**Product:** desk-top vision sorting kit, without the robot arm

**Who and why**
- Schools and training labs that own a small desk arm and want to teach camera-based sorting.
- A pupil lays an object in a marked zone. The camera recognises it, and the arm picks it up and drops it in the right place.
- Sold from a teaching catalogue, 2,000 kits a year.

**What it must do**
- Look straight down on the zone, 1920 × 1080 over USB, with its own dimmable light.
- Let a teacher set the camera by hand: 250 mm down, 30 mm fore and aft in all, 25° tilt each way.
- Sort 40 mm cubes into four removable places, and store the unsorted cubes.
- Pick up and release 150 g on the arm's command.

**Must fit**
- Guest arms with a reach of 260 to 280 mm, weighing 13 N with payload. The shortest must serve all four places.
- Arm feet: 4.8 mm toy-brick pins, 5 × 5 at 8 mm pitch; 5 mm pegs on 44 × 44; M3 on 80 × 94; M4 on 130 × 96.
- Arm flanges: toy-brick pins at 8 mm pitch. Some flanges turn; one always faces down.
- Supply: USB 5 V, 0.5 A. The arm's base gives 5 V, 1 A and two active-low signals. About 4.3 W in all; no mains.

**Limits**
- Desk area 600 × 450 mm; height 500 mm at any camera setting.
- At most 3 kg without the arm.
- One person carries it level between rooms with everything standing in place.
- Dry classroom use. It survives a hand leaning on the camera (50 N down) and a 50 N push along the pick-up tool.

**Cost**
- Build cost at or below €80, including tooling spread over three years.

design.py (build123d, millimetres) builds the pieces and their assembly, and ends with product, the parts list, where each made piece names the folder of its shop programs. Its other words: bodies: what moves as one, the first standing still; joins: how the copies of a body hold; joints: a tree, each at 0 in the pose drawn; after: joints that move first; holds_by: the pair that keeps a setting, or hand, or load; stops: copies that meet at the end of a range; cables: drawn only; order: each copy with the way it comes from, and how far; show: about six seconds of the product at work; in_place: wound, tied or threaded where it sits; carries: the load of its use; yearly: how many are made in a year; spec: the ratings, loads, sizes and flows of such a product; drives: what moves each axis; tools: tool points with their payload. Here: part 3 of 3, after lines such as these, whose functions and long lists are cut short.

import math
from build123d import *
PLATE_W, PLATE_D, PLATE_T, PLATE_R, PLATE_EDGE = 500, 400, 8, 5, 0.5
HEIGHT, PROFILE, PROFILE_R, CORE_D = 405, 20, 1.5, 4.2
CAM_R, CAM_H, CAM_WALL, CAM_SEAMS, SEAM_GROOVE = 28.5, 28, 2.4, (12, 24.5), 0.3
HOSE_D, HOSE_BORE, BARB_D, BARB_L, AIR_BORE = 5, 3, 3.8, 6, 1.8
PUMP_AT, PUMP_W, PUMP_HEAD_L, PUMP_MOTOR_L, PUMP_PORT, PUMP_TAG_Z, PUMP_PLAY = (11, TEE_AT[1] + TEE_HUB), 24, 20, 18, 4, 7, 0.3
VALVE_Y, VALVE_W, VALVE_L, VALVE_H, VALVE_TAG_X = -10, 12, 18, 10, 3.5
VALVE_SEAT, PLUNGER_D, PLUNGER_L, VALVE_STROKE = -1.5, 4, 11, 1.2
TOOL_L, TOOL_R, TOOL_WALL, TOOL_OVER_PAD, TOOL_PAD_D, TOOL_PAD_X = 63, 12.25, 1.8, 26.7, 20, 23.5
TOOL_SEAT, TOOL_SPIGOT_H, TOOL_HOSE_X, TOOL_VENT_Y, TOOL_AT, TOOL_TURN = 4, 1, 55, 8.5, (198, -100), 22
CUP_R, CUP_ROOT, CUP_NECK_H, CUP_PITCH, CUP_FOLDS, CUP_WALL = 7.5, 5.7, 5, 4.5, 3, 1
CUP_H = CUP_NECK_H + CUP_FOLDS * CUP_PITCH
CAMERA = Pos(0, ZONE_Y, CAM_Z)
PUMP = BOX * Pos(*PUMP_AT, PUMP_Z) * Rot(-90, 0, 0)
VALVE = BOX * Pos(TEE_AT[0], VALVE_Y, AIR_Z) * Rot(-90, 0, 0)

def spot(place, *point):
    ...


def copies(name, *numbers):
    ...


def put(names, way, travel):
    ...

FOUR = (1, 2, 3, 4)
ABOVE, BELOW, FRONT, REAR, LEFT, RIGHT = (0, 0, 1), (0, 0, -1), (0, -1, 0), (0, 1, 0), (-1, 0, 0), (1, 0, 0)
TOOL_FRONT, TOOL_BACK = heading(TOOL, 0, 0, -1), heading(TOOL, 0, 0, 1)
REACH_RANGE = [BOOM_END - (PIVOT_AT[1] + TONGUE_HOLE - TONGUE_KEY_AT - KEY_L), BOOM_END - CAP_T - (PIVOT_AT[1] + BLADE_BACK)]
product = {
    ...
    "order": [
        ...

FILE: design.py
        {"group": "air", "steps": [
            {"put": ["Tee-1"]},
            put(["Valve tube-1"], FRONT, 10),
            put(["Vent valve-1", "Valve plunger-1"], FRONT, 10),
            *[put([name], way, 10) for name, way in (("Pump tube-1", REAR), ("Elbow-1", REAR), ("Pump tube-2", RIGHT), ("Elbow-2", RIGHT), ("Pump tube-3", FRONT))],
            put(["Pump head-1", "Pump motor-1", "Pump rotor-1"], FRONT, 45),
            put(["Foam pad-1", "Valve pad-1"], ABOVE, 10)]},
        {"group": "driver", "steps": [
            {"put": ["Driver board-1"]},
            put(["Lead socket-1", *copies("Load socket", 1, 2)], ABOVE, 6)]},
        {"group": "stem", "steps": [{"put": ["Air stem-1"]}, put(["Nipple gasket-1"], TOOL_BACK, 3), put(["Hose nipple-1"], TOOL_BACK, 6)]},
        {"group": "tool", "steps": [
            {"put": ["Tool back-1"]},
            put(["@stem"], TOOL_FRONT, 25),
            put(["Tool front-1"], TOOL_FRONT, 15),
            put(copies("Tool screw", *FOUR), TOOL_FRONT, 20),
            put(["Suction cup-1"], ABOVE, 10)]},
        {"group": "pump", "steps": [
            {"put": ["Pump base-1"]},
            put(["@air"], ABOVE, 30),
            {"put": ["Hose-1"], "in_place": "threaded"},  # pushed onto the tee while the box is open, and laid in the tongue
            {"put": ["Hose clip-1"], "in_place": "opened"},
            put(["@driver"], ABOVE, 20),
            put(copies("Board screw", 1, 2), ABOVE, 20),
            put(copies("Load plug", 1, 2), FRONT, 8),
            put(["Pump cover-1"], ABOVE, 40),
            put(copies("Box screw", *FOUR), BELOW, 35),
            put(["@tool"], TOOL_FRONT, 10),
            {"put": ["Hose clip-2"], "in_place": "opened"},
            {"put": ["Hose tie-1"], "in_place": "tied"}]},
        put(["@pump"], ABOVE, 20),
        put(["Lead plug-1", "Jumper plug-1"], ABOVE, 10),
    ],
    "show": [
        {"light": True, "seconds": 0.6},
        {"move": {"camera reach": REACH_RANGE[0]}, "seconds": 0.7},
        {"move": {"camera tilt": 25}, "seconds": 0.7},
        {"move": {"camera tilt": -25}, "seconds": 0.8},
        {"move": {"camera tilt": 0, "camera reach": 0, "upper strap": -170}, "seconds": 0.8},
        {"move": {"boom height": -190}, "seconds": 1.2},
        {"move": {"boom height": 0}, "seconds": 1.2},
        {"move": {"upper strap": 0, "pump": 1440}, "seconds": 0.6, "steady": True},
        {"move": {"vent": VALVE_STROKE}, "seconds": 0.2},
        {"move": {"vent": 0}, "seconds": 0.2},
    ],
    "carries": [{"on": ["Arm base-1"], "newtons": 13}],  # the heaviest guest arm with its payload
    "tools": [{"on": "Suction cup-1", "at": [*TOOL_AT, PLATE_T + TOOL_L + CUP_H], "payload_kg": 0.15}],
    "spec": {
        "size": [PLATE_W, PLATE_D, HEIGHT],
        "grams": 2550,
        "volts": 5,
        "watts": 4.3,
        "loads": [{"on": "Camera cap-1", "newtons": 50, "way": BELOW, "at": spot(CAMERA, 0, 0, CAM_H)},  # a hand that leans on the head
                  {"on": "Air stem-1", "newtons": 50, "way": BELOW}],  # the cup pushed on
        "flows": [{"of": "air", "bar": 0.5, "in": [*TOOL_AT, PLATE_T + TOOL_L + CUP_NECK_H + 1], "out": spot(PUMP, 0, -PUMP_PORT, BARB_L - 1), "bore": 1.2},
                  {"of": "air", "bar": 0.5, "in": spot(VALVE, VALVE_W / 2 - 1, 0, VALVE_SEAT - 1.1), "out": [*TOOL_AT, PLATE_T + TOOL_L + CUP_NECK_H + 1],
                   "open": {"vent": VALVE_STROKE}, "shut": {"vent": 0}, "bore": 1}],
    },
}
